**Background**

A museum group wants complete planetary flyby probes with solar panels, each shown on a stand in a gallery. They are to be built like spacecraft, so that engineers can open them and study real mechanisms, circuits and plumbing. Three are needed a year. This is a premium product.

**Goals**

- Carry a 5.1 kg television camera and six field, particle and dust instruments past Mars.
- Sweep the camera through at least 160° at 0.5° a second, and hold it without power.
- Supply 170 W at 28 V from sunlight at Mars, and for five hours in darkness.
- Correct the course with 222 N of thrust, steered during the burn.
- Keep the electronics between 5 and 35 °C.
- Talk to Earth on a wavelength of 130 mm, from launch to encounter.
- Let one equipment bay be opened without disturbing the next.

**Constraints**

- The launch adapter has eight M10 bolts, evenly spaced on a 1,350 mm circle, and four separation springs on a 1,146 mm circle.
- Ready for launch, the craft fits a cylinder 1.7 m across and 3.0 m high.
- In use it fits a circle of 5.6 m.
- In the gallery it leans 30 to 40° toward the visitors, under a 4 m ceiling.
- The floor offers four M16 anchors on a 400 mm circle.
- Craft and stand together weigh at most 350 kg.
- A visitor may press down with 200 N on the lowest part within reach. Nothing may yield.
- It must suit vacuum and sunlight as well as a dry gallery.

## Design

**Catching enough light from a narrow cylinder**

At Mars the light is weak, so I start with cell area. Cells on the body alone can't do it. The 1.7 m launch circle has 2.3 m², and my cells give about 306 W from 6.5 m², so that makes 108 W against the 170 W needed. Two folding panels of 1.35 x 2.05 m would fill the size limits and give about 260 W, but gas jets at their tips would have only a short lever about the line that joins them. I take four, each 1,814 x 902 mm, giving 45 V and 1.7 A apiece. They fold up round the top and open outward. They also carry the gas jets for attitude control 2.4 m from the roll axis, where a jet needs less than a third of the gas it would need at the body's edge.

The body is an octagon, 1,278 mm across flats and 457 high, because the adapter has eight bolts. Two routed rings, 19 mm thick, are joined by eight milled longerons, with a foot under each. Four pads meet the separation springs. Each side is closed by a screwed plate that works as a shear web and carries that bay's equipment, so a bay is loaded on the bench and slides in whole. A central tube with shelves would be simpler, but the inner boxes could then be reached only past the outer ones.

I use 6061 for the frame. Magnesium would save a third of its weight, but it needs fire precautions at the router and careful protection from corrosion, and the mass budget doesn't force me to it. At three craft a year no casting or press tool pays. Parts are laser cut, bent, milled, turned, spun or sawn, then screwed, bonded or welded.

**A panel that opens alone and bears a visitor**

Each panel is a 0.5 mm skin on 10 mm deep corrugated sheets, bonded to two 80 mm deep spars of 1.0 mm 5052. Each spar turns on a spherical bearing. One fitting is close on its ball. The other floats 2 mm each way, so the spacing of spars and lugs needn't match.

A motor for a single opening is wasted weight, so a clock spring does it. It still gives 1.5 N·m when open. I budget 1.1 N·m for damper spring, latch and switch, to be tested. Wound 99.5° further it averages about 1.9 N·m, so it releases 1.9 x 1.74 = 3.3 J. A greased plunger resists with 6.5 N for each mm a second. The panel, about 13 kg·m², arrives with √(2 x 3.3 x 13) = 9.3 N·m·s, so it needs 9.3 / (0.13 x 6.5) = 11 mm, and the stroke is 8.5 mm. A longer or stiffer grease film has to be worked out before a flight. A sprung hook then holds the panel down on the plunger. The damper stands on a threaded stud, which sets the open angle: 1, 6, 9.5 and 4° past flat on the four panels.

The visitor is the hard case. With 200 N square on a tip, 1,916 mm from the hinge, and a damper only 130 mm from it, one support could see 200 x 1,916 / 130 = 2.9 kN, and up to 100 / 0.13 = 0.8 kN more from the panel's own weight. The second spar therefore has an M8 stop screw that lands as the damper bottoms. Each hinge lug has an M5 on both sides of its bearing, because the load tries to lift it. Fittings run inside the spars to 320 mm from the hinge, and the lightening holes start beyond them. In 0.8 mm sheet I estimate 124 MPa at the first hole with the load on a spar, and about 160 MPa with it on a panel corner. 5052-H32 yields near 190 MPa, and is guaranteed for about 160. That is too close for something the public leans on, so the spars are 1.0 mm thick: 160 x 0.8 / 1.0 = 128 MPa. With the cross beams, cut from the same sheet, that costs about 1.4 kg.

For launch, two brackets on each panel are pinned into forks on damped struts. The struts run down to a ring on a welded truss of 22 x 1 mm tube, which also carries the dish.

**Turning the camera**

The platform hangs in the body's open underside on a torque tube along the roll axis, with a 6005 bearing at each end of a support tube. A small bought gear motor gives 1.6 N·m, with a 2.6 N·m peak, at 0.33 rpm. A 24 to 96 tooth stage makes that 6.4 and 10.4 N·m at 0.5° a second. In the gallery the camera's case sits 55 mm off an axis that leans 35°, so it asks 5.1 x 9.81 x sin 35° x 0.055 = 1.6 N·m. The motor is self-locking, so no brake is needed. Travel is 56° one way and 124° the other, with stop pins 2° beyond. Two cables run through the hollow shaft, where they only twist.

**Thrust through the centre of mass**

Hydrazine in a rubber bladder is pressed at 21 bar through a catalyst bed. The whole motor module leans 2.5°, to aim the thrust at the craft's centre of mass. For steering, a gimbal would have to swing the hot motor and its feed. Four small vanes in the exhaust do it with less. A blade of about 260 mm² in the 4,070 mm² exit sees roughly 222 x 260 / 4,070 x sin² 25° = 2.5 N. Even 5 mm off its shaft that is 0.013 N·m, against a servo's 0.05.

The titanium tank has a 2 mm wall: 2.1 x 129 / (2 x 2) = 68 MPa. The nitrogen bottles hold 170 bar in 6 mm: 17 x 112 / (2 x 6) = 159 MPa, and the metal's strength is about 2.2 times that. That is a flight margin and no margin for a public room, so bottles and tank stay empty on display, with their burst discs left out so that nobody can charge them. The 200 bar bottle that presses the hydrazine has no disc, so it is shown empty, with its squib valve fired open to the tank. Discs and an unfired bottle are bought only for a flight.

**Heat, radio and wiring**

Six bays wear louvers. Eleven pairs of polished blades each turn on their own bimetal spiral, shut at 13 °C and fully open at 27 °C. They need no power, and one stuck pair costs a sixty-sixth of the area.

For the long link I fix a 1,168 x 533 mm dish to the truss. Its beam is about 8 by 17° (70 x 130 mm over each width), and it saves the two drives of a steered dish. A tubular mast, itself a waveguide, is the second antenna, and it holds the magnetometer well above the body.

Two 150 W converters share the 28 V bus. A 1,200 Wh battery takes over in the dark. The harness lies in a trough on the upper ring's spokes and drops into each bay. Leads and soft gas hoses loop across the hinges.

**Leaning on one post**

I lean the craft 35°. I estimate its centre of mass about 135 mm below the top face and 25 mm ahead of the roll axis. A post that met the cradle on the roll axis would stand 0.28 m from the plumb line and carry 2.56 kN x 0.28 m = 0.7 kN·m for good. I move it 305 mm toward the front, which leaves about 0.03 m. A visitor's 200 N on a front panel's far corner, 2.4 m from the post, adds 480 N·m. Both together put about 19 MPa into the 101.6 x 4 mm steel tube.

Three feet are bolted to the cradle. The fourth corner stays open, so the star tracker sees out. As the plumb line falls just ahead of the front feet, two padded horns hold the lower ring further forward while the bolts are out.

**Building and opening it**

Lower ring, longerons and feet come first, then the inner frame with the gas bottles, the upper ring, and the scan drive. The loaded bays slide in, followed by louvers, truss, blankets, sensors, mast and dish. The craft is hoisted by four eyes onto the stand, and the panels go on last, from a sling. For service, one bay's louvers and edge screws come off and its web slides out. In the four bays under a panel, that panel is first taken off on its sling, because its damper stands on the web.

**Check against the brief**

- Camera and six instruments: met, each has its seat.
- Camera sweep: met, 180° at 0.5° a second, held by the motor.
- Power: met on paper, 306 W from the panels. One converter alone gives 150 W, so losing one means shedding load.
- Darkness: met with a new battery, 1,200 Wh / 190 W with converter losses = 6.3 h. Whether its cells still hold the 5 x 190 = 950 Wh after months in flight is to be tested.
- Thrust of 222 N and steering: to be tested.
- Bay temperature and radio link: to be tested.
- Separate bays: met, though four of them need their own panel off first.
- Adapter and floor anchors: met, with eight M10 threads on 1,350 mm, four spring pads on 1,146 mm and four 18 mm holes on 400 mm.
- Launch cylinder: met, 1.51 m across at the motor's shield and 2.66 m high.
- Open circle: met, 5.0 m over the panel corners.
- Lean and ceiling: met on show, at 35° and 3.6 m. Missed for handling: an upper panel reaches up to 4.2 m as it is hung, 20° raised, and 4.6 m as it folds, so both jobs need a higher room. The gallery has none, so the post must let the craft down by 4.6 - 4.0 = 0.6 m plus the sling's height. The lowest panel corner hangs 1.0 m above the floor, so 1.0 - 0.6 = 0.4 m is left for sling and clearance.
- Mass: met by the budget as drawn, 262 kg and 52 kg for the stand. Open for the oil dampers and sinking post. To be weighed with them, as the aluminium frame uses up some of the slack.
- 200 N on a tip: to be tested. By estimate the spars don't yield: at a panel corner they would bear 160 / 128 = 1.25 times the load. The corner's sheet, which overhangs the spar by about 0.2 m, and the shelves, screws and hinges must be worked out first, all with the panel's own weight added.
- Vacuum, sunlight and a dry gallery: to be tested, above all on plastics, rubber and grease.
- Cost: not costed.

The worst weakness is a loose panel in the gallery. A front one weighs about 10 kg and its centre drops more than a metre, so it falls with over 100 J, and its damper can stop only about 2. Panels may move only with their weight on a sling. Folded, each is backed up by safety screws through its forks. A forgotten or slipping sling would still let one fall, so in the gallery each panel needs an oil damper that lowers it slowly against its full 10 x 9.81 x 1.02 = 100 N·m. Its mounting has to be worked out and tested. On the upper panels it must work both ways, as past their highest point they fall shut.

**No gallery until the panels come down gently**

The model below still lacks the oil dampers and the sinking post. Both hold up its release: the dampers protect people, and without the post no upper panel can be hung under 4 m. The post's guide, lift and lock have to be worked out, for the craft's 262 kg and the 0.56 kN·m that it bears with a visitor on a panel corner. The weight of dampers and post must fit into 350 - 262 - 52 = 36 kg.

design.py (build123d, millimetres) builds the pieces and their assembly, and ends with product, the parts list, where each made piece names the folder of its shop programs. Its other words: bodies: what moves as one, the first standing still; joins: how the copies of a body hold; joints: a tree, each at 0 in the pose drawn; stops: copies that meet at the end of a range; couples: gears, screws, belts and cables; followers: pushed along until they touch; springs: their two ends; cables: drawn only; order: each copy with the way it comes from, and how far; show: about six seconds of the product at work; stands: false if it is held, hung or bolted down; mounted: what a wall, door or bench holds; limbs: a latch, tab or flap that bends as part of its piece; yearly: how many are made in a year; spec: the ratings, loads, sizes and flows of such a product; drives: what moves each axis; tools: tool points with their payload. Part 1 of 5:

FILE: design.py
"""Mariner Mars 1964 flyby probe on its display post.

Craft frame: origin in the middle of the upper ring's top, z toward the Sun. Bay n looks along 45 n degrees;
in a bay's frame x points outward. A panel's frame has its origin on the hinge line, x toward the tip."""
from collections import defaultdict
from math import asin, atan2, cos, degrees, hypot, pi, radians, sin, sqrt, tan

from build123d import *


# Pose
TILT, HEIGHT = 35, 2380
DROOP = {1: 1, 3: 6, 5: 9.5, 7: 4}  # bay: degrees by which its panel hangs past flat
HEADING = 109  # platform stowed, 19 degrees from bay II

FLAT, BODY_H, RING_IN, RING_T = 639, 457, 535, 19
HALF_BAY = radians(22.5)
CORNER_R, BAY_H, MID = FLAT / cos(HALF_BAY), BODY_H - 2 * RING_T, -BODY_H / 2
HUB_R, SPOKE_W, SPOKE_FLANGE, SPOKE_WEB, FLOOR_T = 65, 30, 6, 4, 2
RIB_Y, RIB_W, UNIT_X = 165, 10, (590, 618)
LONGERON_T, LONGERON_IN, TOP_SCREWS, FOOT_SCREWS = 25.4, 560, (625, 668), (600, 645)
FOOT_H, FOOT_SINK, FOOT_BOLT_R = 20, 10, 675
HOIST_R = 646  # four M10 threads in the upper ring take DIN 580 eyes, 650 N each, while the craft is lifted
PAD_R, PAD_D, PAD_T = 573, 24, 6  # pads for the launch adapter's separation springs
H_TOP, H_T, H_RAIL_Y, H_LONG_EAR, H_SHORT_EAR = -290, 20, 130, 410, 215
BRACE_D, BRACE_FLAT, BRACE_END, BRACE_R, BRACE_Z = 16, 48, 10, 570, (-42, -420)

# Bays
WEB_T, MOTOR_WEB_T, CHASSIS_W, BAND_H, BAND_Y = 2.5, 4, 524, 9.5, (178, 234)
EDGE_HOLES = [(y, z) for y in (-257, 257) for z in (-70, MID, -387)]
RING_HOLES = [(y, z) for y in (-100, 100) for z in (-RING_T / 2, RING_T / 2 - BODY_H)]
MOTOR_RING_HOLES = [(58 * (k - 3.5), z) for k in range(8) for _, z in RING_HOLES[:2]]  # bay II has a close row along each ring
TRAY, TRAY_H, LONG_TRAY, STACK_Y, TRAY_SCREW_Y, TRAY_RIBS = 152, 46, 340, 80, 65, 52
ROWS = [MID + 50 * (3.5 - k) for k in range(8)]
BOARD_X, BOARD_Y, LONG_BOARD_Y, BOARD_T, BOARD_CORNER, LEDGE = 140, 144, 332, 1.6, 7, 7
DA_15, DC_37 = 33.3, 63.5  # the feet of the boards' sockets, IEC 60807-3
BOARD_BOSS_D, BOARD_BOSSES, SOCKET_LUG = 8, [(x, y) for x in (-5, 49) for y in (-54, 54)], (-56.5, 28, 42)  # in the long board's frame
BOARD_AT = Pos(-TRAY / 2 - 2, 0, LEDGE)
FITTING_L, FITTINGS = 77, [(y, z) for y in (-160, 160) for z in (-72, -280)]
TROUGH_R, TROUGH_HOLE, TROUGH_HOLE_Y, TROUGH_SCREW_Y, SUPPORT_X, SUPPORT_SCREWS = 300, 36, 60, 114, 425, (548, 568)

# Louvers
LOUVER_BAYS, PAIRS, BLADE_PITCH, LOUVER_Z, LOUVER_X = (1, 3, 5, 6, 7, 8), 11, 35, -240, 24
BLADE_W, BLADE_T, BLADE_IN, RAIL_Y, SPOOL_D, SPOOL_L = 33.5, 0.8, 14, 199, 6, 44
BANK_H, HOUSING_W, HOUSING_X = PAIRS * BLADE_PITCH + 4, 25, (6, 42)
END_RAIL_Z = (LOUVER_Z + BANK_H / 2, LOUVER_Z - BANK_H / 2 - 1)
END_SCREW_Y, SIDE_SCREW_Z, RAIL_SCREW = 184, 130, 9
STOP_TAB, END_PLAY, SHOULDER_L, SHOULDER_W, SPOOL_SLIT, SPIRAL_W, SPIRAL_T, SPIRAL_TURNS = (6, 9), 1, 1.2, 5, 0.9, 12, 0.25, 12

# Panels
HINGE_X, HINGE_Z, SPAR_Y, PANEL_L, PANEL_W, ROOT, FACE = 540, 26, 226, 1814, 902, 112, 54
SKIN_T, WAVE_H, WAVE, WAVES, EDGE_W = 0.5, 10, 72, 3, 10
SHEET_Y = (PANEL_W / 2 - EDGE_W) / 2  # two rows of corrugated sheets
BACK = FACE - SKIN_T - WAVE_H
SPAR_W, SPAR_T, SPAR_H, SPAR_TAPER, SPAR_SCREWS = 44, 1, 80, 128, ((135, 20), (295, 28), (295, -14))
BLOCK_X, BLOCK_Y, BLOCK_PITCH, BORDER, CENTRE_GAP, STRIP_W = 68, 434, 73.5, 11, 12, 33
STRIP_X, BRACKET_Y, BRACKET_H, BRACKET_PIN = 578, 190, 71, 61
BRACKET_FOOT, SAFETY_PIN, PARKED = 10, 29, (7.5, 27)
SPAR_HOLES = [x for x in range(353, 1740, 66) if abs(x - STRIP_X) > 66]  # the webs are whole over the root fitting and at the bracket
SHEETS_X = [STRIP_X + (12 if k >= 0 else -12) + k * (WAVES * WAVE + 3) for k in range(-2, 6)]
BEAMS_X = [SHEETS_X[2] + WAVE / 2, SHEETS_X[5] + 1.5 * WAVE, SHEETS_X[7] + 2.5 * WAVE]
CLEVIS_W, ROOT_L, SOLE, SOLE_T, BALL_W, FLOAT = 43.8, 320, -4, 6, 12, 2
HEEL_X, HEEL_Z, PIN_HEAD, KEY_X, KEY_DEPTH = (165, 235), -25.5, 14, 5, 3
RACE_SEAT, RACE_W, RACE_LIP, LUG_T, LUG_L, LUG_TOP, LUG_SCREWS = 21.96, 9, 19, 11, 50, 17, (-18, 18)
CLOCK_Y, CLOCK_W, CLOCK_T, CLOCK_SCREW, TANG_TURN, CRUISE_X, CRUISE_STROKE = 31, 12, 1.2, 45, 5, 670, 8.5
CATCH_X, CATCH_W, CATCH_Z, LEAF_X, LEAF_T, HOOK_GAP, UNDERCUT, RAMP, UNLATCH = 147.5, 3, 4, 21, 1, 6, 20, 35, 8
SHELF_W, SHELF_T, SHELF_LEG, SHELF_SCREWS, NUT_H = 24, 12, 13, (-22, -42), 6
SHELVES = [(-SPAR_Y, -123), (SPAR_Y, -14)]  # of the cruise damper and of the panel switch
SWITCH_L, SWITCH_TIP, SWITCH_ROD, SWITCH_TRAVEL = 52, 5, 28, (-2, 5.5)
STOP_SCREW_X, STOP_SCREW_M, STOP_SCREW_L, STOP_SCREW_POINT, STOP_SOLE_T = 113, 8, 50, 6.8, 12

# Dampers
TUBE_D, BARREL_D, BARREL_L, BARREL_FLOOR, SPRING_L, PLUNGER_L, CROSS_PIN, EYE = 22, 28, 80, 24, 22, 60, 68, 20
CHEEK = (4.5, 15.5)  # the faces of the lug that an eye bolt is clamped to

# Fits: reamed holes that grip a 4 m6 and a 6 m6 dowel, those that slide on them, and the glue line in a drawn tube
DOWEL_HOLE, PIN_HOLE, DOWEL_SLIP, PIN_SLIP, GLUE_GAP = 3.97, 5.97, 4.03, 6.1, 0.15

# Truss and blankets
TRUSS_R, TRUSS_FOOT_T, TRUSS_Z, TRUSS_RING, TRUSS_H = 559, 8, 335, (118, 156), 28
TRUSS_SCREWS = [(549, -16), (549, 16)]
LUG_R, STAY_LUG_R, LUG_Z, FORK_X, FORK_Z = 174, 205, 352, 400, 580
STRUT_TURN = degrees(atan2(BRACKET_Y, FORK_X))
HOOP_R, HEM, FLAP, BATTEN_X, BLANKET_T, SHIELD_DROP, WELL_R = 205, 5, 14, 547, 2, 50, 212
EYELET_Y, EYELET_Z = 100, 26  # where leads pass through the blankets
DUST_TURN, DUST_T, DUST_SCREWS = 171, 6, [(300, 325), (335, 325)]

# Antennas
DISH_A, DISH_B, FOCUS, DISH_T, CORE_T, DISH_TILT, DISH_AT = 584, 266.5, 420, 0.8, 12.4, 38, (0, -135, 570)
DISH_R = 975  # a sphere within 10 of the paraboloid, at a wavelength of 130
SKIRT_A, SKIRT_B, SKIRT_H, SKIRT_T, SKIRT_KNEES = 365, 190, 66, 0.6, (113, 101)
FEED_R, FEED_FOOT_Z, FEED_TURNS = 200, 32.5, (90, 210, 330)
PROBE_WALL, PROBE_SOCKET, QUARTER_WAVE, CUP_R, CUP_H = 6, 11, 32, 42, 36
GUIDE_R, PROBE_Z, LAUNCHER_H, MAST_LAP = 46, 59, 76, 30  # the mast's launcher carries TE11 up to a wavelength of 157
MAST_X, MAST_D, MAST_WALL, MAST_FOOT, MAST_TOP, GROUND_D, TIP_H = 406, 101.6, 1.5, 12, 1025, 178, 80
COLLAR_Z, COLLAR_R, ANCHOR_X, SOCKET_SCREW_R = 490, 70, 563, 58
LEAD_TURN, LEAD_CLIPS = 262, (570, 670, 770)  # the magnetometer's lead runs down the mast's front
MAST_PLATE_SCREWS = [(x, s * y) for x, y in ((355, 137), (420, 164)) for s in (-1, 1)]

# Scan platform
MODULE, GEAR_Z, PINION_Z, GEAR_AT = 1, 96, 24, 8
CENTRES = MODULE * (GEAR_Z + PINION_Z) / 2
CASE_L, CASE_W, CASE_H, CASE_WALL, CASE_FLOOR = 178, 130, 41, 10, 4
CASE_SCREWS = [(x, y) for x in (-65, 0, 65) for y in (-59.5, 59.5)]
HOUSING_SCREWS = [(x, y) for x in (-26, 26) for y in (-26, 26)]
CASE_DOWELS, LID_DOWELS, PILOT_D = [(0, -37), (0, 37)], [(-45, -59.5), (45, 59.5)], 28  # they hold the gears' centres within 0.1
MOTOR_SCREWS = [(x, y) for x in (-19, 19) for y in (-19, 19)]
DECK_SCREWS = [(x, y) for x in (-17, 17) for y in (-17, 17)]
DECK_Z, DECK_T, DECK_D, KEEL_T, KEEL_H, KEEL_SCREWS = -406, 5, 400, 10, 250, (-132, -50, 50, 95)
SCAN_RANGE, OVERRUN, STOP_R, FILL_NOTCH = (-56, 124), 2, 85, 50
DUMMY_SCREWS, LOCK_Y, LOCK_W = [(-70, -110), (-20, -110)], -70, 20
LOCK_LEG = LOCK_Y - 40  # the pin puller's squibs sweep a radius of 36 as it is screwed in
LOCK_SCREWS = (LOCK_LEG - 7, LOCK_LEG - 23)
SIGHT = Pos(0, 0, -88) * Rot(0, 30, 0)  # in the keel's frame; x is the camera line, 120 degrees from the Sun
KEEL_UNITS = {"Television camera": (0, 44, 1), "Wide angle sensor": (-88, 27, -1), "Narrow angle sensor": (-12, 22, -1)}
COVER_SWING, COVER_ARM, COVER_ARM_W, COVER_T, COVER_SCREWS, COVER_LATCH, COVER_PEG, LENS = 120, 8, 24, 1, (32, 56), (-30, 64), (-22, -6.5), (55, 128)
COVER_PIN_L, COVER_COIL = 45, (13, 27)
COVER_SHUT = SIGHT * Pos(146, 0, -LENS[1])  # on the cover's hinge; z runs across the three lenses
COVER_OPEN = COVER_SHUT * Rot(0, COVER_SWING, 0)

# Gas and propulsion
BOTTLE_R, BOTTLE_X, BOTTLE_Z, PLATE_T, PLATE_END, BOSS_H, STRAP_Y = 115, 190, -250, 4, 332, 12, 137
BOTTLE_WALL, TANK_WALL, GLAND_D, GLAND_H, UNION_L = 6, 2, 15, 1.5, 16  # walls for 170 and 21 bar; the gland squeezes a cord of 2 by a quarter
WELD_LAND, WELD_BEVEL, PORT_PITCH, STUD_L = 1.5, 30, 1, 8  # ports and studs M10x1, ISO 9974
NECK_R, NECK_BORE, NECK_H, OUTLET_R, OUTLET_T, BLADDER_R, BEAD_R, BEAD_T, STANDPIPE_L = 40, 40, 18, 57, 10, 125.5, 25, 1.5, 230
NECK_SCREWS, VALVE_SCREWS = [[(32 * cos(k * pi / 6), 32 * sin(k * pi / 6)) for k in range(first, 12, 2)] for first in (0, 1)]
TANK_SCREWS, NECK_SINK, OUTLET_SPIGOT = [(50 * cos(k * pi / 2), 50 * sin(k * pi / 2)) for k in range(4)], 5.5, 6
PLATE_SCREWS = [(54, -70), (54, 70), (290, -137), (290, 137)]
BOSS_SCREWS = [(x, y) for x in (-12, 12) for y in (-12, 12)]
TANK_R, MOTOR_Z, THRUST_T, VALVE_H, STANDOFF_L, CHAMBER_L, MOTOR_HOLE = 130, -170, 6, 22, 32, 65, 184
NECK_TOP, GAS_PORT, TRUNNION_D, TRUNNION_L = TANK_R + 6, Rot(0, 125, 0), 46, 20  # from the tank's centre; the gas port looks toward the pressurant's side
MOTOR_CANT, THRUST_DEPTH = 2.5, 80  # the module leans about the nozzle's lip, so that the thrust passes through the craft's centre of mass
MOTOR_FITTING_W, THRUST_DROP = 16, 8
THRUST_HOLES = [(y, z - THRUST_DROP) for y, z in FITTINGS]
TANK_X = FLAT - THRUST_DEPTH - THRUST_T - OUTLET_T - NECK_TOP
STEADY_T, STEADY_HOLE, STEADY_SCREWS, INJECTOR_T, FEED_D, FEED_BORE, FEED_L = 6, 52, (-15, 15), 4, 6, 4, 20
STEADY_X = TANK_X - TANK_R - 1.5 * STEADY_T
ORIFICE_D, ORIFICE_L = 2.4, 1.2  # drops 4.8 bar at 98 g/s; bed and valve take the other 3.2 between tank and chamber
THROAT_R, BED_R, BED_L, CHAMBER_FLANGE = 5.6, 25, 42, 6  # 222 N at 13 bar in the chamber
THROAT_Z, SEAM_Z, NOZZLE_L, EXIT_R, BELL_R, BELL_WALL, BELL_LAND = 6, 44, 94, 36, 240, 2, 11  # a bell of 41 to 1 that opens at 30 degrees and ends at 8
VANE_Z, VANE_BACK, VANE_T, VANE_RING_T, STEM_W, STEM_END, STEM_HOLE, BELL_GROWTH = 11, 21, 1.5, 3, 5, 48, 9, 2
VANE_HUB_D, VANE_HUB_R, VANE_CLAMP_R, SERVO_R, SERVO_L, SHROUD_D, SHROUD_WALL, SHROUD_H = 12, 40, 44, 55, 30, 101.6, 1.5, 25
VANE_POST_D, VANE_POSTS = 10, [(x, y) for x in (-51, 51) for y in (-51, 51)]
MOTOR_L = STANDOFF_L + CHAMBER_L + NOZZLE_L
LIP_X, VANE_POST_L = MOTOR_L - THRUST_DEPTH, MOTOR_L - VANE_BACK - VANE_Z - VANE_RING_T
THRUST_SEAT = Pos(LIP_X, 0, MOTOR_Z) * Rot(0, MOTOR_CANT, 0) * Pos(-MOTOR_L, 0, -MOTOR_Z)
STEADY_Z = MOTOR_Z + (FLAT + LIP_X - STEADY_X - STEADY_T / 2) * tan(radians(MOTOR_CANT))
VALVE_R, FLANGE_R, CHAMBER_SCREWS = 40, 52, [(x, y) for x in (-33, 33) for y in (-33, 33)]
SHIELD_R, SHIELD_H, SHIELD_SCREWS = 136, 102, [(x, y) for x in (-104, 104) for y in (-104, 104)]
UMBILICAL, PRESSURANT = (-165, -375), (95, -350)
UMBILICAL_W, UMBILICAL_D, UMBILICAL_SCREWS = 130, 92, [(y, z) for y in (-57, 0, 57) for z in (-57, 57)]

# Stand
POST_D, POST_WALL, POST_Y, BASE_D, BASE_T, ANCHOR_R = 101.6, 4, -305, 480, 12, 200
SPACER_H, BEAM_H, BEAM_W, ARM_W, BEAM_WALL, OVERHANG, HEAD_T = 38, 60, 80, 40, 3, 26, 10
CRADLE_PILOT, CRADLE_PILOT_H = 16, 4.5
CRADLE_X, CRADLE_Y = FOOT_BOLT_R * cos(HALF_BAY), FOOT_BOLT_R * sin(HALF_BAY)
CRADLE_TOP = -BODY_H - FOOT_H - SPACER_H
CRADLE_FEET = [(-CRADLE_X, -CRADLE_Y), (CRADLE_X, -CRADLE_Y), (-CRADLE_X, CRADLE_Y)]  # the side of bay VIII stays open for the star tracker
REST_AT, REST_L, REST_T, HORN_T = 430, 26, 5, 12  # under the middle ribs of bays V and VII

PITCH = {3: 0.5, 4: 0.7, 5: 0.8, 6: 1, 8: 1.25, 10: 1.5, 12: 1.75}
UP, DOWN, OUT, IN, LEFT, RIGHT = (0, 0, 1), (0, 0, -1), (1, 0, 0), (-1, 0, 0), (0, 1, 0), (0, -1, 0)
CUT, ON_FLOOR, HERE = Mode.SUBTRACT, (Align.CENTER, Align.CENTER, Align.MIN), Location()
CRAFT = Pos(0, 0, HEIGHT) * Rot(TILT, 0, 0)
BAY = {n: Rot(0, 0, 45 * n) for n in range(1, 9)}
CORNER = {n: Rot(0, 0, 45 * n + 22.5) for n in range(1, 9)}  # corner n follows bay n
FRONT = {n: BAY[n] * Pos(FLAT, 0, 0) for n in BAY}
DISH = Pos(DISH_AT) * Rot(-DISH_TILT, 0, 0)
MAST = Pos(0, -MAST_X, 0)
MAST_SEATS = MAST * Pos(0, 0, 968) * Rot(0, 0, 222), MAST * Pos(0, 0, 850) * Rot(0, 0, 95)  # magnetometer, ion chamber
ANCHOR_TURN = degrees(atan2(MAST_X - RIB_Y, ANCHOR_X))
BRACES = [(n, H_LONG_EAR if n in (3, 4, 7, 8) else H_SHORT_EAR, BRACE_Z[0], 1) for n in CORNER] + [(n, H_LONG_EAR, BRACE_Z[1], -1) for n in (3, 4, 7, 8)]


# ---------------------------------------------------------------- features

def point(frame, *xyz):
    return (frame * Pos(*xyz)).position


def direction(frame, way):
    return point(frame, *way) - frame.position


def facing(spot, way):
    return Location(Plane(origin=spot, z_dir=way))


def level(spots, z):
    return [(x, y, z) for x, y in spots]


def upright(x, spots):
    return [(x, y, z) for y, z in spots]


def octagon(flat, mode=Mode.ADD):
    RegularPolygon(flat, 8, major_radius=False, rotation=22.5, mode=mode)


def block(xs, ys, zs, mode=Mode.ADD):
    with Locations((min(xs), min(ys), min(zs))):
        Box(*(abs(b - a) for a, b in (xs, ys, zs)), align=Align.MIN, mode=mode)


def boss(spot, way, d, length, mode=Mode.ADD):
    with Locations(facing(spot, way)):
        Cylinder(d / 2, length, align=ON_FLOOR, mode=mode)


def outline(corners, radius=0, plane=Plane.XY):
    with BuildSketch(plane) as sketch:
        Polygon(*corners, align=None)
        if radius:
            fillet(sketch.vertices(), radius)
    return sketch.sketch


def oblong(xs, ys, radius=0, plane=Plane.XY):
    return outline([(xs[0], ys[0]), (xs[1], ys[0]), (xs[1], ys[1]), (xs[0], ys[1])], radius, plane)


def half_section(*corners):
    return outline(corners, plane=Plane.XZ)


def drilled(spots, way, d, depth):
    """Plain holes in a face that looks along way."""
    with Locations(*[facing(spot, way) for spot in spots]):
        Cylinder(d / 2, depth, align=(Align.CENTER, Align.CENTER, Align.MAX), mode=CUT)


def tapped(spots, way, m, depth, through=False):
    """Metric coarse threads; a blind one has two pitches of drilled hole and the drill's point under it."""
    if through:
        return drilled(spots, way, m, depth)
    core, floor = (m - PITCH[m]) / 2, depth + 2 * PITCH[m]
    section = half_section((0, 0), (m / 2, 0), (m / 2, -depth), (core, -depth), (core, -floor), (0, -floor - 0.6 * core))
    with Locations(*[facing(spot, way) for spot in spots]):
        add(Solid.revolve(section.face(), 360, Axis.Z), mode=CUT)


def reamed(spots, way, d, depth):
    """Blind reamed holes, with the drilled hole and its point under them."""
    core, floor = d / 2 - 0.04, depth + 0.8
    section = half_section((0, 0), (d / 2, 0), (d / 2, -depth), (core, -floor), (0, -floor - 0.6 * core))
    with Locations(*[facing(spot, way) for spot in spots]):
        add(Solid.revolve(section.face(), 360, Axis.Z), mode=CUT)


def folded(line, t, radius, plane=Plane.XZ):
    """The section of a bent sheet: its middle line's corners, its thickness and its inside radius (or one for each bend)."""
    corners = [Vector(*c) for c in line]
    ways = [(b - a).normalized() for a, b in zip(corners, corners[1:])]
    lefts = [Vector(-w.Y, w.X) for w in ways]
    radii = radius if isinstance(radius, (list, tuple)) else [radius] * (len(line) - 2)
    edges = [Edge.make_line(c - n * (t / 2), c + n * (t / 2)) for c, n in ((corners[0], lefts[0]), (corners[-1], lefts[-1]))]
    for side in (-t / 2, t / 2):
        last = corners[0] + lefts[0] * side
        for k, r in enumerate(radii):
            turn = atan2(ways[k].cross(ways[k + 1]).Z, ways[k].dot(ways[k + 1]))
            middle = (r + t / 2) * (1 if turn > 0 else -1)
            centre = corners[k + 1] - ways[k] * (middle * tan(turn / 2)) + lefts[k] * middle
            arc = [centre + n * (side - middle) for n in (lefts[k], (lefts[k] + lefts[k + 1]).normalized(), lefts[k + 1])]
            edges += [Edge.make_line(last, arc[0]), Edge.make_three_point_arc(*arc)]
            last = arc[2]
        edges.append(Edge.make_line(last, corners[-1] + lefts[-1] * side))
    return plane * Face(Wire.combine(edges)[0])


def spiral(radius, step, half_turns, t):
    """A strip that starts at x = radius and winds outward clockwise in half circles."""
    with BuildSketch() as sketch:
        for k in range(half_turns):
            with BuildSketch(mode=Mode.PRIVATE) as half:
                with Locations((step * (k % 2), 0)):
                    Circle(radius + k * step + t / 2)
                    Circle(radius + k * step - t / 2, mode=CUT)
                Rectangle(200, 100, align=(Align.CENTER, Align.MIN if k % 2 else Align.MAX), mode=Mode.INTERSECT)
            add(half.sketch)
    return sketch.sketch


def along(a, b, side=UP):
    """A frame at a, with z toward b and x toward side."""
    axis = (Vector(b) - Vector(a)).normalized()
    return Location(Plane(origin=a, z_dir=axis, x_dir=Vector(side) - axis * axis.dot(Vector(side))))


def mitred_tube(a, b, d, wall, start=UP, end=UP):
    """A tube from a to b, in the frame along(a, b, start), cut to lie on two faces that look along start and end."""
    back, length = along(a, b, start).inverse(), (Vector(b) - Vector(a)).length
    with BuildPart() as tube:
        with BuildSketch(Plane.XY.offset(-2 * d)):
            Circle(d / 2)
            Circle(d / 2 - wall, mode=CUT)
        extrude(amount=length + 4 * d)
        for z, way, keep in ((0, start, Keep.TOP), (length, end, Keep.BOTTOM)):
            normal = direction(back, way)
            split(bisect_by=Plane(origin=(0, 0, z), z_dir=normal if normal.Z > 0 else -normal), keep=keep)
    return tube.part


def sleeve(d, bore, length, start=0):
    with BuildPart() as tube:
        with BuildSketch(Plane.XY.offset(start)):
            Circle(d / 2)
            if bore:
                Circle(bore / 2, mode=CUT)
        extrude(amount=length)
    return tube.part


# ---------------------------------------------------------------- stand

POST_TOP = point(CRAFT, 0, POST_Y, CRADLE_TOP - BEAM_H - HEAD_T)
ANCHORS = [(x * ANCHOR_R / sqrt(2), y * ANCHOR_R / sqrt(2)) for x in (-1, 1) for y in (-1, 1)]


def make_base_plate():
    with BuildPart() as p:
        Cylinder(BASE_D / 2, BASE_T, align=ON_FLOOR)
        drilled(level(ANCHORS + [(0, 0)], BASE_T), UP, 18, BASE_T)  # the building's four M16 floor anchors hold it; the middle hole vents the post
    return p.part


def make_post():
    length = POST_TOP.Z - BASE_T
    with BuildPart() as p:
        add(sleeve(POST_D, POST_D - 2 * POST_WALL, length + POST_D))
        split(bisect_by=Plane(origin=(0, 0, length), z_dir=direction(CRAFT, UP)), keep=Keep.BOTTOM)
    return p.part


def make_head_plate():
    with BuildPart() as p:
        extrude(outline([(-70, -80), (70, -80), (150, 20), (150, 78), (-150, 78), (-150, 20)], 10), HEAD_T)
    return p.part


def cradle_tube(width, ends, bolts):
    with BuildPart() as p:
        with BuildSketch(Plane.YZ.offset(ends[0])):
            RectangleRounded(width, BEAM_H, 4)
            RectangleRounded(width - 2 * BEAM_WALL, BEAM_H - 2 * BEAM_WALL, 4 - BEAM_WALL, mode=CUT)
        extrude(amount=ends[1] - ends[0])
        drilled([(x, 0, BEAM_H / 2) for x in bolts], UP, 11, BEAM_WALL)
        drilled([(x, 0, -BEAM_H / 2) for x in bolts], DOWN, 22, BEAM_WALL)  # way in for bolt and key
    return p.part


def make_cradle_beam():
    return cradle_tube(BEAM_W, (-CRADLE_X - OVERHANG, CRADLE_X + OVERHANG), (-CRADLE_X, CRADLE_X))


def make_cradle_arm():
    return cradle_tube(ARM_W, (BEAM_W / 2, 2 * CRADLE_Y + OVERHANG), (2 * CRADLE_Y,))


def make_cradle_horn():
    """The craft's plumb line falls just ahead of the beam's feet. Two horns carry the lower ring 155 further ahead, so that it can't tip while the bolts are out."""
    root, rest, top = -CRADLE_Y - BEAM_W / 2, -REST_AT, -BODY_H - REST_T
    with BuildPart() as p:
        extrude(outline([(root, CRADLE_TOP - BEAM_H + 5), (root, CRADLE_TOP - 5), (rest + REST_L, top), (rest - REST_L / 2 - 2, top), (rest - REST_L / 2 - 2, top - 12)], 1, Plane.YZ),
                HORN_T / 2, both=True)
    return p.part


def make_rest_pad():
    with BuildPart() as p:
        block((-HORN_T / 2, HORN_T / 2), (-REST_L / 2, REST_L / 2), (-REST_T, 0))
    return p.part


def make_cradle_spacer():
    """Its pilot enters the launch foot, and lines it up for the bolt. The craft stays on the hoist until all three bolts are in."""
    r, top = CRADLE_PILOT / 2, SPACER_H + CRADLE_PILOT_H
    with BuildPart() as p:
        revolve(half_section((5.5, 0), (14.5, 0), (15, 0.5), (15, SPACER_H - 2), (13, SPACER_H), (r, SPACER_H), (r, top - 1.5), (r - 1.5, top), (5.5, top)), Axis.Z)
    return p.part


# ---------------------------------------------------------------- frame

def ring_pockets():
    """Four pockets a bay between ribs; a strip 44 wide stays at each corner."""
    x0, x1 = RING_IN + 3, FLAT - 8
    edge = lambda x: x * tan(HALF_BAY) - 22 / cos(HALF_BAY)
    with BuildSketch() as bay:
        add(oblong((x0, x1), (RIB_W / 2, RIB_Y - RIB_W / 2), 9))
        add(outline([(x0, RIB_Y + RIB_W / 2), (x1, RIB_Y + RIB_W / 2), (x1, edge(x1)), (x0, edge(x0))], 9))
        mirror(about=Plane.XZ)
    return [turn * face for turn in BAY.values() for face in bay.faces()]


def ring_holes(n):
    return MOTOR_RING_HOLES if n == 2 else RING_HOLES


def ring_edge_threads():
    for n in BAY:
        tapped([point(FRONT[n], 0, y, -RING_T / 2) for y, z in ring_holes(n)[::2]], direction(BAY[n], OUT), 4, 8, through=True)


def make_upper_ring():
    spoke = [(40, SPOKE_W / 2), (470, SPOKE_W / 2), (490, 33), (585, 33)]
    with BuildPart() as p:
        with BuildSketch() as plan:
            octagon(FLAT)
            octagon(RING_IN, CUT)
            Circle(HUB_R)
            with Locations(*CORNER.values()):
                Polygon(*[(x, -y) for x, y in spoke], *spoke[::-1], align=None)
            fillet(plan.vertices().filter_by(lambda v: hypot(v.X, v.Y) < FLAT and abs(v.Y) > 1), 6)
            Circle(25, mode=CUT)
        extrude(amount=-RING_T)
        extrude(ring_pockets(), RING_T - FLOOR_T, dir=DOWN, mode=CUT)
        rebates = [oblong((110, 462), (s * SPOKE_WEB / 2, s * 30), 9, Plane.XY.offset(-RING_T)).face() for s in (-1, 1)]
        extrude([turn * face for turn in CORNER.values() for face in rebates], RING_T - SPOKE_FLANGE, dir=UP, mode=CUT)  # T-section spokes
        corner_screws = [point(turn, r, 0, 0) for turn in CORNER.values() for r in TOP_SCREWS]
        drilled(corner_screws, UP, 6.6, RING_T)
        drilled(corner_screws, UP, 11, 6.5)
        drilled(level(HOUSING_SCREWS, 0), UP, 5.5, RING_T)
        drilled(level(CASE_DOWELS, 0), UP, 4.5, RING_T)
        tapped([point(CORNER[n], HOIST_R, 0, 0) for n in DROOP], UP, 10, RING_T, through=True)
        tapped([point(BAY[n], HINGE_X + x, s * SPAR_Y, 0) for n in DROOP for x in LUG_SCREWS for s in (-1, 1)]
               + [point(CORNER[n], x, y, 0) for n in DROOP for x, y in TRUSS_SCREWS], UP, 5, 13.5)
        tapped([point(BAY[n], x, 0, 0) for n in (1, 2, 3, 4, 6) for x in UNIT_X] + [(x, -RIB_Y, 0) for x in UNIT_X]
               + [point(BAY[n], HINGE_X + CLOCK_SCREW, -SPAR_Y - CLOCK_Y, 0) for n in DROOP], UP, 4, 10)
        tapped([point(turn, BATTEN_X, s * RIB_Y, 0) for turn in BAY.values() for s in (-1, 1)], UP, 3, 8)
        tapped([point(turn, TROUGH_R, s * TROUGH_SCREW_Y, 0) for turn in BAY.values() for s in (-1, 1)], UP, 3, SPOKE_FLANGE, through=True)
        tapped([point(BAY[6], x, y, 0) for x, y in MAST_PLATE_SCREWS], UP, 4, SPOKE_FLANGE, through=True)
        ring_edge_threads()
    return p.part


LOWER_UNITS = [("Canopus tracker", 8, -RIB_Y), ("Secondary sun sensor", 2, 0), ("Secondary sun sensor", 6, RIB_Y), ("Arming switch", 1, -RIB_Y),
               ("Separation timer", 7, RIB_Y), ("Inflight disconnect", 5, -RIB_Y), ("Cosmic ray telescope", 3, RIB_Y)]


def make_lower_ring():
    with BuildPart() as p:
        with BuildSketch():
            octagon(FLAT)
            octagon(RING_IN, CUT)
            with Locations(*CORNER.values()):
                Polygon((LONGERON_IN, -50), (590, -50), (590, 50), (LONGERON_IN, 50), align=None)  # corner gussets
        extrude(amount=-RING_T)
        extrude(ring_pockets(), RING_T - FLOOR_T, dir=DOWN, mode=CUT)
        drilled([point(turn, r, 0, 0) for turn in CORNER.values() for r in FOOT_SCREWS], UP, 6.6, RING_T)
        tapped([point(BAY[n], x, 0, 0) for n in (1, 3, 4, 5, 6, 7) for x in SUPPORT_SCREWS], UP, 4, 10)
        tapped([point(turn, BATTEN_X, s * RIB_Y, -RING_T) for turn in BAY.values() for s in (-1, 1)], DOWN, 3, 8)
        tapped([point(BAY[n], x, y, -RING_T) for _, n, y in LOWER_UNITS for x in UNIT_X], DOWN, 4, 10)
        tapped([point(CORNER[n], PAD_R, 0, -RING_T) for n in DROOP], DOWN, 4, 10)
        ring_edge_threads()
    return p.part


LONGERON_SECTION = [(LONGERON_IN, -LONGERON_T / 2), (CORNER_R - LONGERON_T / 2 * tan(HALF_BAY), -LONGERON_T / 2), (CORNER_R, 0),
                    (CORNER_R - LONGERON_T / 2 * tan(HALF_BAY), LONGERON_T / 2), (LONGERON_IN, LONGERON_T / 2)]


def make_longeron():
    with BuildPart() as p:
        extrude(outline(LONGERON_SECTION, plane=Plane.XY.offset(-RING_T)), -BAY_H)
        for s in (-1, 1):
            for top in (-50, -172, -294):
                extrude(oblong((LONGERON_IN + 3, 673), (top - 119, top), 9, Plane.XZ.offset(s * LONGERON_T / 2)), (LONGERON_T - 3) / 2, dir=(0, s, 0), mode=CUT)
            facet = Rot(0, 0, s * 22.5)
            tapped([point(facet, FLAT, y, z) for y, z in EDGE_HOLES if y * s < 0], direction(facet, OUT), 4, 8.7)
        tapped([(r, 0, -RING_T) for r in TOP_SCREWS], UP, 6, 15)
        tapped([(r, 0, RING_T - BODY_H) for r in FOOT_SCREWS], DOWN, 6, 15)
        for z, s in zip(BRACE_Z, (1, -1)):
            tapped([(BRACE_R, s * LONGERON_T / 2, z)], (0, s, 0), 5, 12)
    return p.part


def make_launch_foot():
    with BuildPart() as p:
        extrude(oblong((588, 696), (-LONGERON_T / 2, LONGERON_T / 2), 4), -FOOT_H)
        drilled([(r, 0, -FOOT_H) for r in FOOT_SCREWS], DOWN, 6.6, FOOT_H)
        drilled([(r, 0, -FOOT_H) for r in FOOT_SCREWS], DOWN, 11, FOOT_SINK)
        tapped([(FOOT_BOLT_R, 0, -FOOT_H)], DOWN, 10, FOOT_H, through=True)
        drilled([(FOOT_BOLT_R, 0, -FOOT_H)], DOWN, CRADLE_PILOT + 1, CRADLE_PILOT_H + 0.5)
    return p.part


def make_spring_pad():
    r = PAD_D / 2
    with BuildPart() as p:
        revolve(half_section((2.25, 0), (r - 0.5, 0), (r, 0.5), (r, PAD_T - 1), (r - 1, PAD_T), (2.25, PAD_T)), Axis.Z)
    return p.part


def make_h_frame():
    with BuildPart() as p:
        with BuildSketch():
            Rectangle(124, 2 * H_RAIL_Y)
            with Locations((0, -H_RAIL_Y), (0, H_RAIL_Y)):
                Rectangle(640, 32)
            add(oblong((-25, 25), (H_RAIL_Y, STEADY_X), 3))  # carries the propellant tank's steady
            for n, ear, _, _ in BRACES[:8]:
                add(CORNER[n] * oblong((ear - 95, ear + BRACE_END), (-LONGERON_T / 2, LONGERON_T / 2), 3))
            Circle(25, mode=CUT)
        extrude(amount=-H_T)
        pockets = [oblong((sx * 85, sx * 275), (sy * 117, sy * 131), 6.5) for sx in (-1, 1) for sy in (-1, 1)]
        for pocket in pockets + [oblong((-44, 44), (48, 135), 9), oblong((-44, 44), (-88, -48), 9)]:
            extrude(pocket, 3 - H_T, mode=CUT)
        drilled(level(HOUSING_SCREWS, 0), UP, 5.5, H_T)
        drilled([(0, y, 0) for y in LOCK_SCREWS], UP, 5.5, H_T)
        tapped([(x, STEADY_X, -H_T / 2) for x in STEADY_SCREWS], LEFT, 5, 12)
        tapped([(s * x, y, 0) for s in (-1, 1) for x, y in PLATE_SCREWS + [(BOTTLE_X, -STRAP_Y), (BOTTLE_X, STRAP_Y)]], UP, 4, 11)
        drilled([point(CORNER[1], H_SHORT_EAR, LONGERON_T / 2, -H_T / 2)], direction(CORNER[1], LEFT), 5.5, LONGERON_T)  # this brace faces the steady's arm, and is bolted from behind
        for n, ear, _, s in BRACES[1:]:
            tapped([point(CORNER[n], ear, s * LONGERON_T / 2, -H_T / 2)], direction(CORNER[n], (0, s, 0)), 5, 9.3)
    return p.part


def brace(ear, z):
    """A tube with flattened ends; its holes lie at z = 0 and one span further on."""
    span, width, run = hypot(BRACE_R - ear, z - H_TOP + H_T / 2), pi * (BRACE_D - 1) / 2 + 1, 1.2 * BRACE_D
    neck = BRACE_FLAT - BRACE_END
    with BuildPart() as p:
        for wall, mode in ((0, Mode.ADD), (0.95, CUT)):
            d = BRACE_D - 2 * wall
            for start, s in ((neck, 1), (span - neck, -1)):
                with BuildSketch(Plane.XY.offset(start)):
                    RectangleRounded(2 - 2 * wall, width - 2 * wall, 0.04)
                with BuildSketch(Plane.XY.offset(start + s * run)):
                    RectangleRounded(d - 0.2, d - 0.2, d / 2 - 0.2)
                loft(ruled=True, mode=mode)
            boss((0, 0, neck + run), UP, d, span - 2 * (neck + run), mode)
        block((-1, 1), (-width / 2, width / 2), (-BRACE_END, neck))
        block((-1, 1), (-width / 2, width / 2), (span - neck, span + BRACE_END))
        drilled([(1, 0, 0), (1, 0, span)], OUT, 5.5, 2)
    return p.part


def make_long_brace():
    return brace(H_SHORT_EAR, BRACE_Z[0])


def make_upper_brace():
    return brace(H_LONG_EAR, BRACE_Z[0])


def make_lower_brace():
    return brace(H_LONG_EAR, BRACE_Z[1])


def make_cable_trough():
    with BuildPart() as p:
        extrude(folded([(-25, 30), (-25, 0.5), (25, 0.5), (25, 30)], 1, 1.5), 108, both=True)
        extrude(oblong((-9, 15), (-TROUGH_SCREW_Y - 6, TROUGH_SCREW_Y + 6), 3), 1)
        drilled([(0, s * TROUGH_SCREW_Y, 1) for s in (-1, 1)], UP, 3.4, 1)
        drilled([(0, s * TROUGH_HOLE_Y, 1) for s in (-1, 0, 1)], UP, TROUGH_HOLE, 1)
    return p.part


def make_harness_support():
    with BuildPart() as p:
        extrude(folded([(SUPPORT_SCREWS[1] + 10, 1), (SUPPORT_X, 1), (SUPPORT_X, 350)], 2, 3), 23, both=True)
        drilled([(x, 0, 2) for x in SUPPORT_SCREWS], UP, 4.5, 2)
        drilled([(SUPPORT_X + 1, 0, 45 + 45 * k) for k in range(7)], OUT, 24, 2)
    return p.part


# ---------------------------------------------------------------- bays (x = 0 is the frame's face)

MODULE_HOLES = [(s * STACK_Y + y, z) for s in (-1, 1) for y in (-TRAY_SCREW_Y, TRAY_SCREW_Y) for z in ROWS]
END_RAIL_HOLES = [(s * END_SCREW_Y, z + RAIL_SCREW) for z in END_RAIL_Z for s in (-1, 1)]
SIDE_RAIL_HOLES = [(s * (RAIL_Y + RAIL_SCREW), LOUVER_Z + z) for s in (-1, 1) for z in (-SIDE_SCREW_Z, SIDE_SCREW_Z)]
REGULATOR_Z, POWER_SCREWS = -330, [(x, y) for x in (-55, 55) for y in (-68, 68)]
# A socket for each cable; the row stands free under the battery's lower edge
POWER_SOCKETS = {**{name: (52, 16 * k - 56) for k, name in enumerate(("panel 0", "panel 1", "battery", "trunk 0", "trunk 1", "trunk 2", "branch", "link"))},
                 "converter": (-55, 0), "umbilical": (32, -48)}
BRICK, BRICK_SCREWS = (61, 58, 12.7), [(x, y) for x in (-25.4, 25.4) for y in (-24.15, 24.15)]  # DOSA half brick
POWER_SEATS = [Pos(-BAND_H, s * (BOARD_Y / 2 + 1), REGULATOR_Z) * Rot(0, -90, 180) for s in (-1, 1)]
BRICK_SEATS = [seat * Pos(-135, 0, 0) for seat in POWER_SEATS]


def shear_web(t=WEB_T, rows=RING_HOLES):
    with BuildPart() as p:
        extrude(oblong((-CHASSIS_W / 2, CHASSIS_W / 2), (1 - BODY_H, -1), 4, Plane.YZ), t)
        drilled(upright(t, EDGE_HOLES + rows), OUT, 4.5, t)
    return p.part


def ribbed_web():
    with BuildPart() as p:
        add(shear_web())
        for s in (-1, 1):
            extrude(oblong((s * BAND_Y[0], s * BAND_Y[1]), (-433, -24), 4, Plane.YZ), -BAND_H)
            for ys, zs in (((182, 218), (-100, -46)), ((182, 218), (-175, -120)), ((182, 230), (-360, -179)), ((182, 230), (-417, -380))):
                extrude(oblong((s * ys[0], s * ys[1]), zs, 9, Plane.YZ), -BAND_H, mode=CUT)
        tapped(upright(WEB_T, END_RAIL_HOLES + SIDE_RAIL_HOLES), OUT, 3, WEB_T + BAND_H, through=True)
    return p.part


def make_chassis():
    with BuildPart() as p:
        add(ribbed_web())
        drilled(upright(WEB_T, MODULE_HOLES), OUT, 4.5, WEB_T)
        tapped([(WEB_T, y, top + z) for y, top in SHELVES for z in SHELF_SCREWS], OUT, 5, WEB_T + BAND_H, through=True)
    return p.part


def make_regulator_chassis():
    with BuildPart() as p:
        add(ribbed_web())
        for y, width in ((3 - BOARD_Y, 9), (0, 19), (BOARD_Y - 3, 9)):  # ledges for the two boards
            extrude(oblong((y - width / 2, y + width / 2), (REGULATOR_Z - 65, REGULATOR_Z + 65), 3, Plane.YZ), -BAND_H)
        for seat, brick in zip(POWER_SEATS, BRICK_SEATS):  # a ledge under each row of sockets, and a pad that takes each converter's heat to the louvers
            extrude(seat * oblong((BOARD_X / 2 - 6, BOARD_X / 2 + 2), (-40, 40), 3), BAND_H, dir=OUT)
            extrude(brick * oblong((-BRICK[0] / 2, BRICK[0] / 2), (-BRICK[1] / 2, BRICK[1] / 2), 3), BAND_H, dir=OUT)
        tapped([point(seat, x, y, 0) for seat in BRICK_SEATS for x, y in BRICK_SCREWS], IN, 3, 8.5)
        tapped([point(seat, x, y, 0) for seat in POWER_SEATS for x, y in POWER_SCREWS], IN, 3, 6.5)
        drilled(upright(WEB_T, FITTINGS), OUT, 6.6, WEB_T)
    return p.part


def make_propulsion_web():
    t = MOTOR_WEB_T
    with BuildPart() as p:
        add(shear_web(t, MOTOR_RING_HOLES))
        drilled(upright(t, FITTINGS), OUT, 6.6, t)
        drilled([(t, 0, MOTOR_Z)], OUT, MOTOR_HOLE, t)
        drilled([(t, *UMBILICAL)], OUT, 50, t)
        tapped([(t, y, MOTOR_Z + z) for y, z in SHIELD_SCREWS] + [(t, UMBILICAL[0] + y, UMBILICAL[1] + z) for y, z in UMBILICAL_SCREWS], OUT, 3, t, through=True)
    return p.part


def make_corner_fitting():
    with BuildPart() as p:
        revolve(half_section((0, 0), (7.5, 0), (8, 0.5), (8, FITTING_L - 0.5), (7.5, FITTING_L), (0, FITTING_L)), Axis.Z)
        tapped([(0, 0, FITTING_L)], UP, 6, 16)
        tapped([(0, 0, 0)], DOWN, 6, 16)
    return p.part


def make_side_shield():
    y = RAIL_Y + RAIL_SCREW
    with BuildPart() as p:
        extrude(folded([(0.25, -y - 8), (0.25, 10 - y), (12, 22 - y), (12, y - 22), (0.25, y - 10), (0.25, y + 8)], 0.5, 1, Plane.XY), 200, both=True)
        drilled([(0.5, y, z - LOUVER_Z) for y, z in SIDE_RAIL_HOLES], OUT, 3.4, 0.5)
    return p.part


def tray(width, screw_y, feet):
    with BuildPart() as p:
        extrude(oblong((-TRAY, 0), (-width / 2, width / 2), 4), TRAY_H)
        extrude(oblong((3 - TRAY, -7), (3 - width / 2, width / 2 - 3), 9, Plane.XY.offset(LEDGE)), TRAY_H, mode=CUT)
        extrude(oblong((3 - TRAY, -7), (10 - width / 2, width / 2 - 10), 9, Plane.XY.offset(FLOOR_T)), TRAY_H, mode=CUT)
        block((-TRAY, 4 - TRAY), (-feet / 2 - 7, feet / 2 + 7), (LEDGE, TRAY_H), CUT)  # the board's socket looks through here
        tapped([(0, s * screw_y, TRAY_H / 2) for s in (-1, 1)], OUT, 4, 10, through=True)
    return p.part


def make_module_tray():
    return tray(TRAY, TRAY_SCREW_Y, DA_15)


def make_long_tray():
    """A lug under each foot of the socket, and four bosses, take the board's screws: no span is over 110."""
    (x, near, far), wall = SOCKET_LUG, 3 - TRAY
    tip = BOARD_AT.position.X + x
    with BuildPart() as p:
        add(tray(LONG_TRAY, STACK_Y + TRAY_SCREW_Y, DC_37))
        with BuildSketch() as lugs:
            add(oblong((-TRAY, wall), (-far - 12, far + 12)))
            for ys in ((-far, -near), (near, far)):
                add(oblong((wall, tip), ys))
            fillet(lugs.vertices().filter_by(lambda v: abs(v.X - wall) < 1 and abs(v.Y) < far + 1), 9)
            fillet(lugs.vertices().group_by(Axis.X)[-1], 3)
            with Locations(*[point(BOARD_AT, x, y, -LEDGE) for x, y in BOARD_BOSSES]):
                Circle(BOARD_BOSS_D / 2)
        extrude(amount=LEDGE)
        tapped([point(BOARD_AT, x, y, 0) for x, y in LOGIC_SCREWS], UP, 3, LEDGE, through=True)
        for k in range(-2, 3):  # ribs between shallow panels in the thick wall
            extrude(oblong((k * TRAY_RIBS - TRAY_RIBS / 2 + 2, k * TRAY_RIBS + TRAY_RIBS / 2 - 2), (4, TRAY_H - 4), 7, Plane.YZ), -3, mode=CUT)
    return p.part


def board(width, holes):
    with BuildPart() as p:
        with BuildSketch() as plan:
            Rectangle(BOARD_X, width)
            chamfer(plan.vertices(), BOARD_CORNER)
        extrude(amount=BOARD_T)
        drilled(level(holes, BOARD_T), UP, 3.2, BOARD_T)
    return p.part


def socket_feet(span):
    return [(9.12 - BOARD_X / 2, s * span / 2) for s in (-1, 1)]


LOGIC_SCREWS = socket_feet(DC_37) + BOARD_BOSSES


def make_power_board():
    return board(BOARD_Y, POWER_SCREWS)


def make_regulator_board():
    return board(BOARD_Y, socket_feet(DA_15))


def make_driver_board():
    return board(BOARD_Y, socket_feet(DA_15))


def make_pyro_board():
    return board(BOARD_Y, socket_feet(DA_15))


def make_logic_board():
    return board(LONG_BOARD_Y, LOGIC_SCREWS)


# ---------------------------------------------------------------- louvers

BLADES_Z = [BLADE_PITCH * (k - (PAIRS - 1) / 2) for k in range(PAIRS)]
TANG_FLOOR = -SPIRAL_W / 2 - END_PLAY


def make_louver_blade():
    with BuildPart() as p:
        with BuildSketch(Plane.YZ):
            add(oblong((BLADE_IN, RAIL_Y - END_PLAY - SHOULDER_L), (-BLADE_W / 2, BLADE_W / 2), 1))
            add(oblong((RAIL_Y - 4, RAIL_Y - END_PLAY), (-SHOULDER_W / 2, SHOULDER_W / 2)))  # takes the end thrust close to the axis
            for tongue in ((-1.5, 1.5), STOP_TAB):  # pivot and stop
                add(oblong((RAIL_Y - 4, RAIL_Y + 3), tongue))
        extrude(amount=BLADE_T / 2, both=True)
    return p.part


def make_louver_spool():
    with BuildPart() as p:
        Cylinder(SPOOL_D / 2, SPOOL_L)
        chamfer(p.edges().filter_by(GeomType.CIRCLE), 0.4)
        for zs in ((-SPOOL_L, -BLADE_IN), (TANG_FLOOR, SPOOL_L)):  # slits for the blades; the deep one slides over the spiral's tang first
            block((-SPOOL_SLIT / 2, SPOOL_SLIT / 2), (-4, 4), zs, CUT)
    return p.part

def make_louver_housing():
    with BuildPart() as p:
        block(HOUSING_X, (-HOUSING_W / 2, HOUSING_W / 2), (-BANK_H / 2, BANK_H / 2))
        block((0, HOUSING_X[1] - 1.5), (1.5 - HOUSING_W / 2, HOUSING_W / 2 - 1.5), (-BANK_H, BANK_H), CUT)
        drilled([(LOUVER_X, HOUSING_W / 2, z) for z in BLADES_Z], LEFT, SPOOL_D + 0.2, HOUSING_W)
    return p.part


def end_rail(flange):
    with BuildPart() as p:
        extrude(folded([(WEB_T + 0.5, flange), (WEB_T + 0.5, 0.5), (HOUSING_X[1] + 2, 0.5)], 1, 1), RAIL_Y - 0.5, both=True)
        drilled([(WEB_T + 1, s * END_SCREW_Y, RAIL_SCREW) for s in (-1, 1)], OUT, 3.4, 1)
    return p.part


def make_louver_end_rail():
    return end_rail(16)


def make_louver_top_rail():
    with BuildPart() as p:
        add(end_rail(-1 - END_RAIL_Z[0]))  # shields the bay up to the ring's top
        drilled([(WEB_T + 1, y, z - END_RAIL_Z[0]) for y, z in RING_HOLES[::2]], OUT, 9, 1)
    return p.part


def make_louver_left_rail():
    with BuildSketch(Plane.XZ) as slot:  # its ends stop the blade's tab shut and at 90 degrees
        Circle(STOP_TAB[1] + 0.6)
        Circle(STOP_TAB[0] - 0.6, mode=CUT)
        add(oblong((-BLADE_T / 2 - 0.03, 12), (-BLADE_T / 2 - 0.03, 12)), mode=Mode.INTERSECT)
    with BuildPart() as p:
        extrude(folded([(WEB_T + 0.5, RAIL_SCREW + 4.5), (WEB_T + 0.5, 0.5), (HOUSING_X[1] - 4, 0.5)], 1, 1, Plane.XY), BANK_H / 2, both=True)
        drilled([(WEB_T + 1, RAIL_SCREW, s * SIDE_SCREW_Z) for s in (-1, 1)], OUT, 3.4, 1)
        drilled([(LOUVER_X, 1, z) for z in BLADES_Z], LEFT, 3.8, 1)
        extrude([Pos(LOUVER_X, 0, z) * slot.sketch.face() for z in BLADES_Z], 1, dir=LEFT, mode=CUT)
    return p.part


def make_louver_right_rail():
    with BuildPart() as p:
        mirror(make_louver_left_rail(), about=Plane.XZ)
    return p.part


def make_bimetal_spiral():  # 2.9 N mm a radian
    t, half_turns = SPIRAL_T, 2 * SPIRAL_TURNS
    start, end = SPOOL_D / 2 + t, HOUSING_X[1] - 1.5 - LOUVER_X - t / 2
    with BuildPart() as p:
        with BuildSketch(Plane.XZ):
            Circle(start + t / 2)
            Circle(start - t / 2, mode=CUT)
            add(oblong((0, 9), (0, 9)), mode=Mode.INTERSECT)
            add(oblong((-SPOOL_SLIT / 2, SPOOL_SLIT / 2), (0.3 - SPOOL_D / 2, start + 0.2)))  # the tang is folded back on itself, and fills the spool's slit
            add(spiral(start, (end - start) / half_turns, half_turns, t))
            add(oblong((end - t / 2, end + t / 2), (-8, 0)))
        extrude(amount=SPIRAL_W / 2, both=True)
    return p.part


# ---------------------------------------------------------------- panels

SECTION_BLOCKS = 6
SECTIONS = [(ROOT + BORDER + BLOCK_X / 2 + k * SECTION_BLOCKS * BLOCK_PITCH + STRIP_W * (k > 0), s * (CENTRE_GAP + BLOCK_Y) / 2) for k in range(4) for s in (-1, 1)]
BRACKET_SCREWS = [(x, -11) for x in (-5, 5)]  # inboard of the spar, where a driver reaches them from the panel's back
BRACKET_SEATS = [Pos(STRIP_X, s * BRACKET_Y) * Rot(0, 0, 90 - 90 * s) for s in (-1, 1)]
BEAM_DEPTH, JET_X, JET_SCREWS, JET_LEAN = 50, BEAMS_X[2] + 8 + SPAR_T / 2, (-22, 22), 30


def make_panel_skin():
    with BuildPart() as p:
        extrude(oblong((ROOT, ROOT + PANEL_L), (-PANEL_W / 2, PANEL_W / 2), 2, Plane.XY.offset(FACE)), -SKIN_T)
        drilled([point(seat, x, y, FACE) for seat in BRACKET_SEATS for x, y in BRACKET_SCREWS], UP, 4.5, SKIN_T)
        drilled([(STRIP_X, 0, FACE)], UP, 9, SKIN_T)  # the cells' leads pass here
    return p.part


def angle_bar(length):
    with BuildPart() as p:
        extrude(outline([(0, 0), (EDGE_W, 0), (EDGE_W, 1), (1, 1), (1, EDGE_W), (0, EDGE_W)], plane=Plane.YZ), length / 2, both=True)
    return p.part


def make_edge_angle():
    return angle_bar(PANEL_L)


def make_end_angle():
    return angle_bar(PANEL_W - 2 * EDGE_W - 1)


def make_corrugation():
    top, low = WAVE_H - SKIN_T / 2, SKIN_T / 2
    waves = [(k * WAVE + x, z) for k in range(WAVES) for x, z in ((13, top), (23, low), (WAVE - 23, low), (WAVE - 13, top))]
    with BuildPart() as p:
        extrude(folded([(0, top), *waves, (WAVES * WAVE, top)], SKIN_T, 1), SHEET_Y - 0.5, both=True)
    return p.part


def make_spar():
    y, top, low, tip = (SPAR_W + SPAR_T) / 2, BACK - SPAR_T / 2, BACK - SPAR_H, ROOT + PANEL_L - 4
    with BuildPart() as p:
        hat = [(-y - 14, top), (-y, top), (-y, low + SPAR_T / 2), (y, low + SPAR_T / 2), (y, top), (y + 14, top)]
        extrude(folded(hat, SPAR_T, [1, 10, 10, 1], Plane.YZ.offset(ROOT)), tip - ROOT, dir=OUT)
        for x, s, z in ((ROOT, 1, SOLE + 1), (tip, -1, BACK - 12)):
            extrude(outline([(x, z), (x + s * SPAR_TAPER, low + 13), (x + s * SPAR_TAPER, low - 1), (x, low - 1)], plane=Plane.XZ), 30, both=True, mode=CUT)
        drilled([(x, 30, BACK - SPAR_H / 2) for x in SPAR_HOLES], LEFT, 50, 60)
        drilled([(x, 30, z) for x, z in SPAR_SCREWS], LEFT, 4.5, 60)
    return p.part


def make_cross_beam():
    with BuildPart() as p:
        channel = [(8, -SPAR_T / 2), (-8, -SPAR_T / 2), (-8, -BEAM_DEPTH), (8, -BEAM_DEPTH)]
        extrude(folded(channel, SPAR_T, 1), SPAR_Y - SPAR_W / 2 - 15, both=True)
        drilled([(0, s * y, -BEAM_DEPTH / 2) for y in (60, 110, 160) for s in (-1, 1)], OUT, 30, 10)
        drilled([(0, y, -BEAM_DEPTH / 2) for y in JET_SCREWS], OUT, 4.5, 10)
        drilled([(0, 0, -BEAM_DEPTH / 2)], OUT, 22, 10)  # for the jets' hose and lead
    return p.part
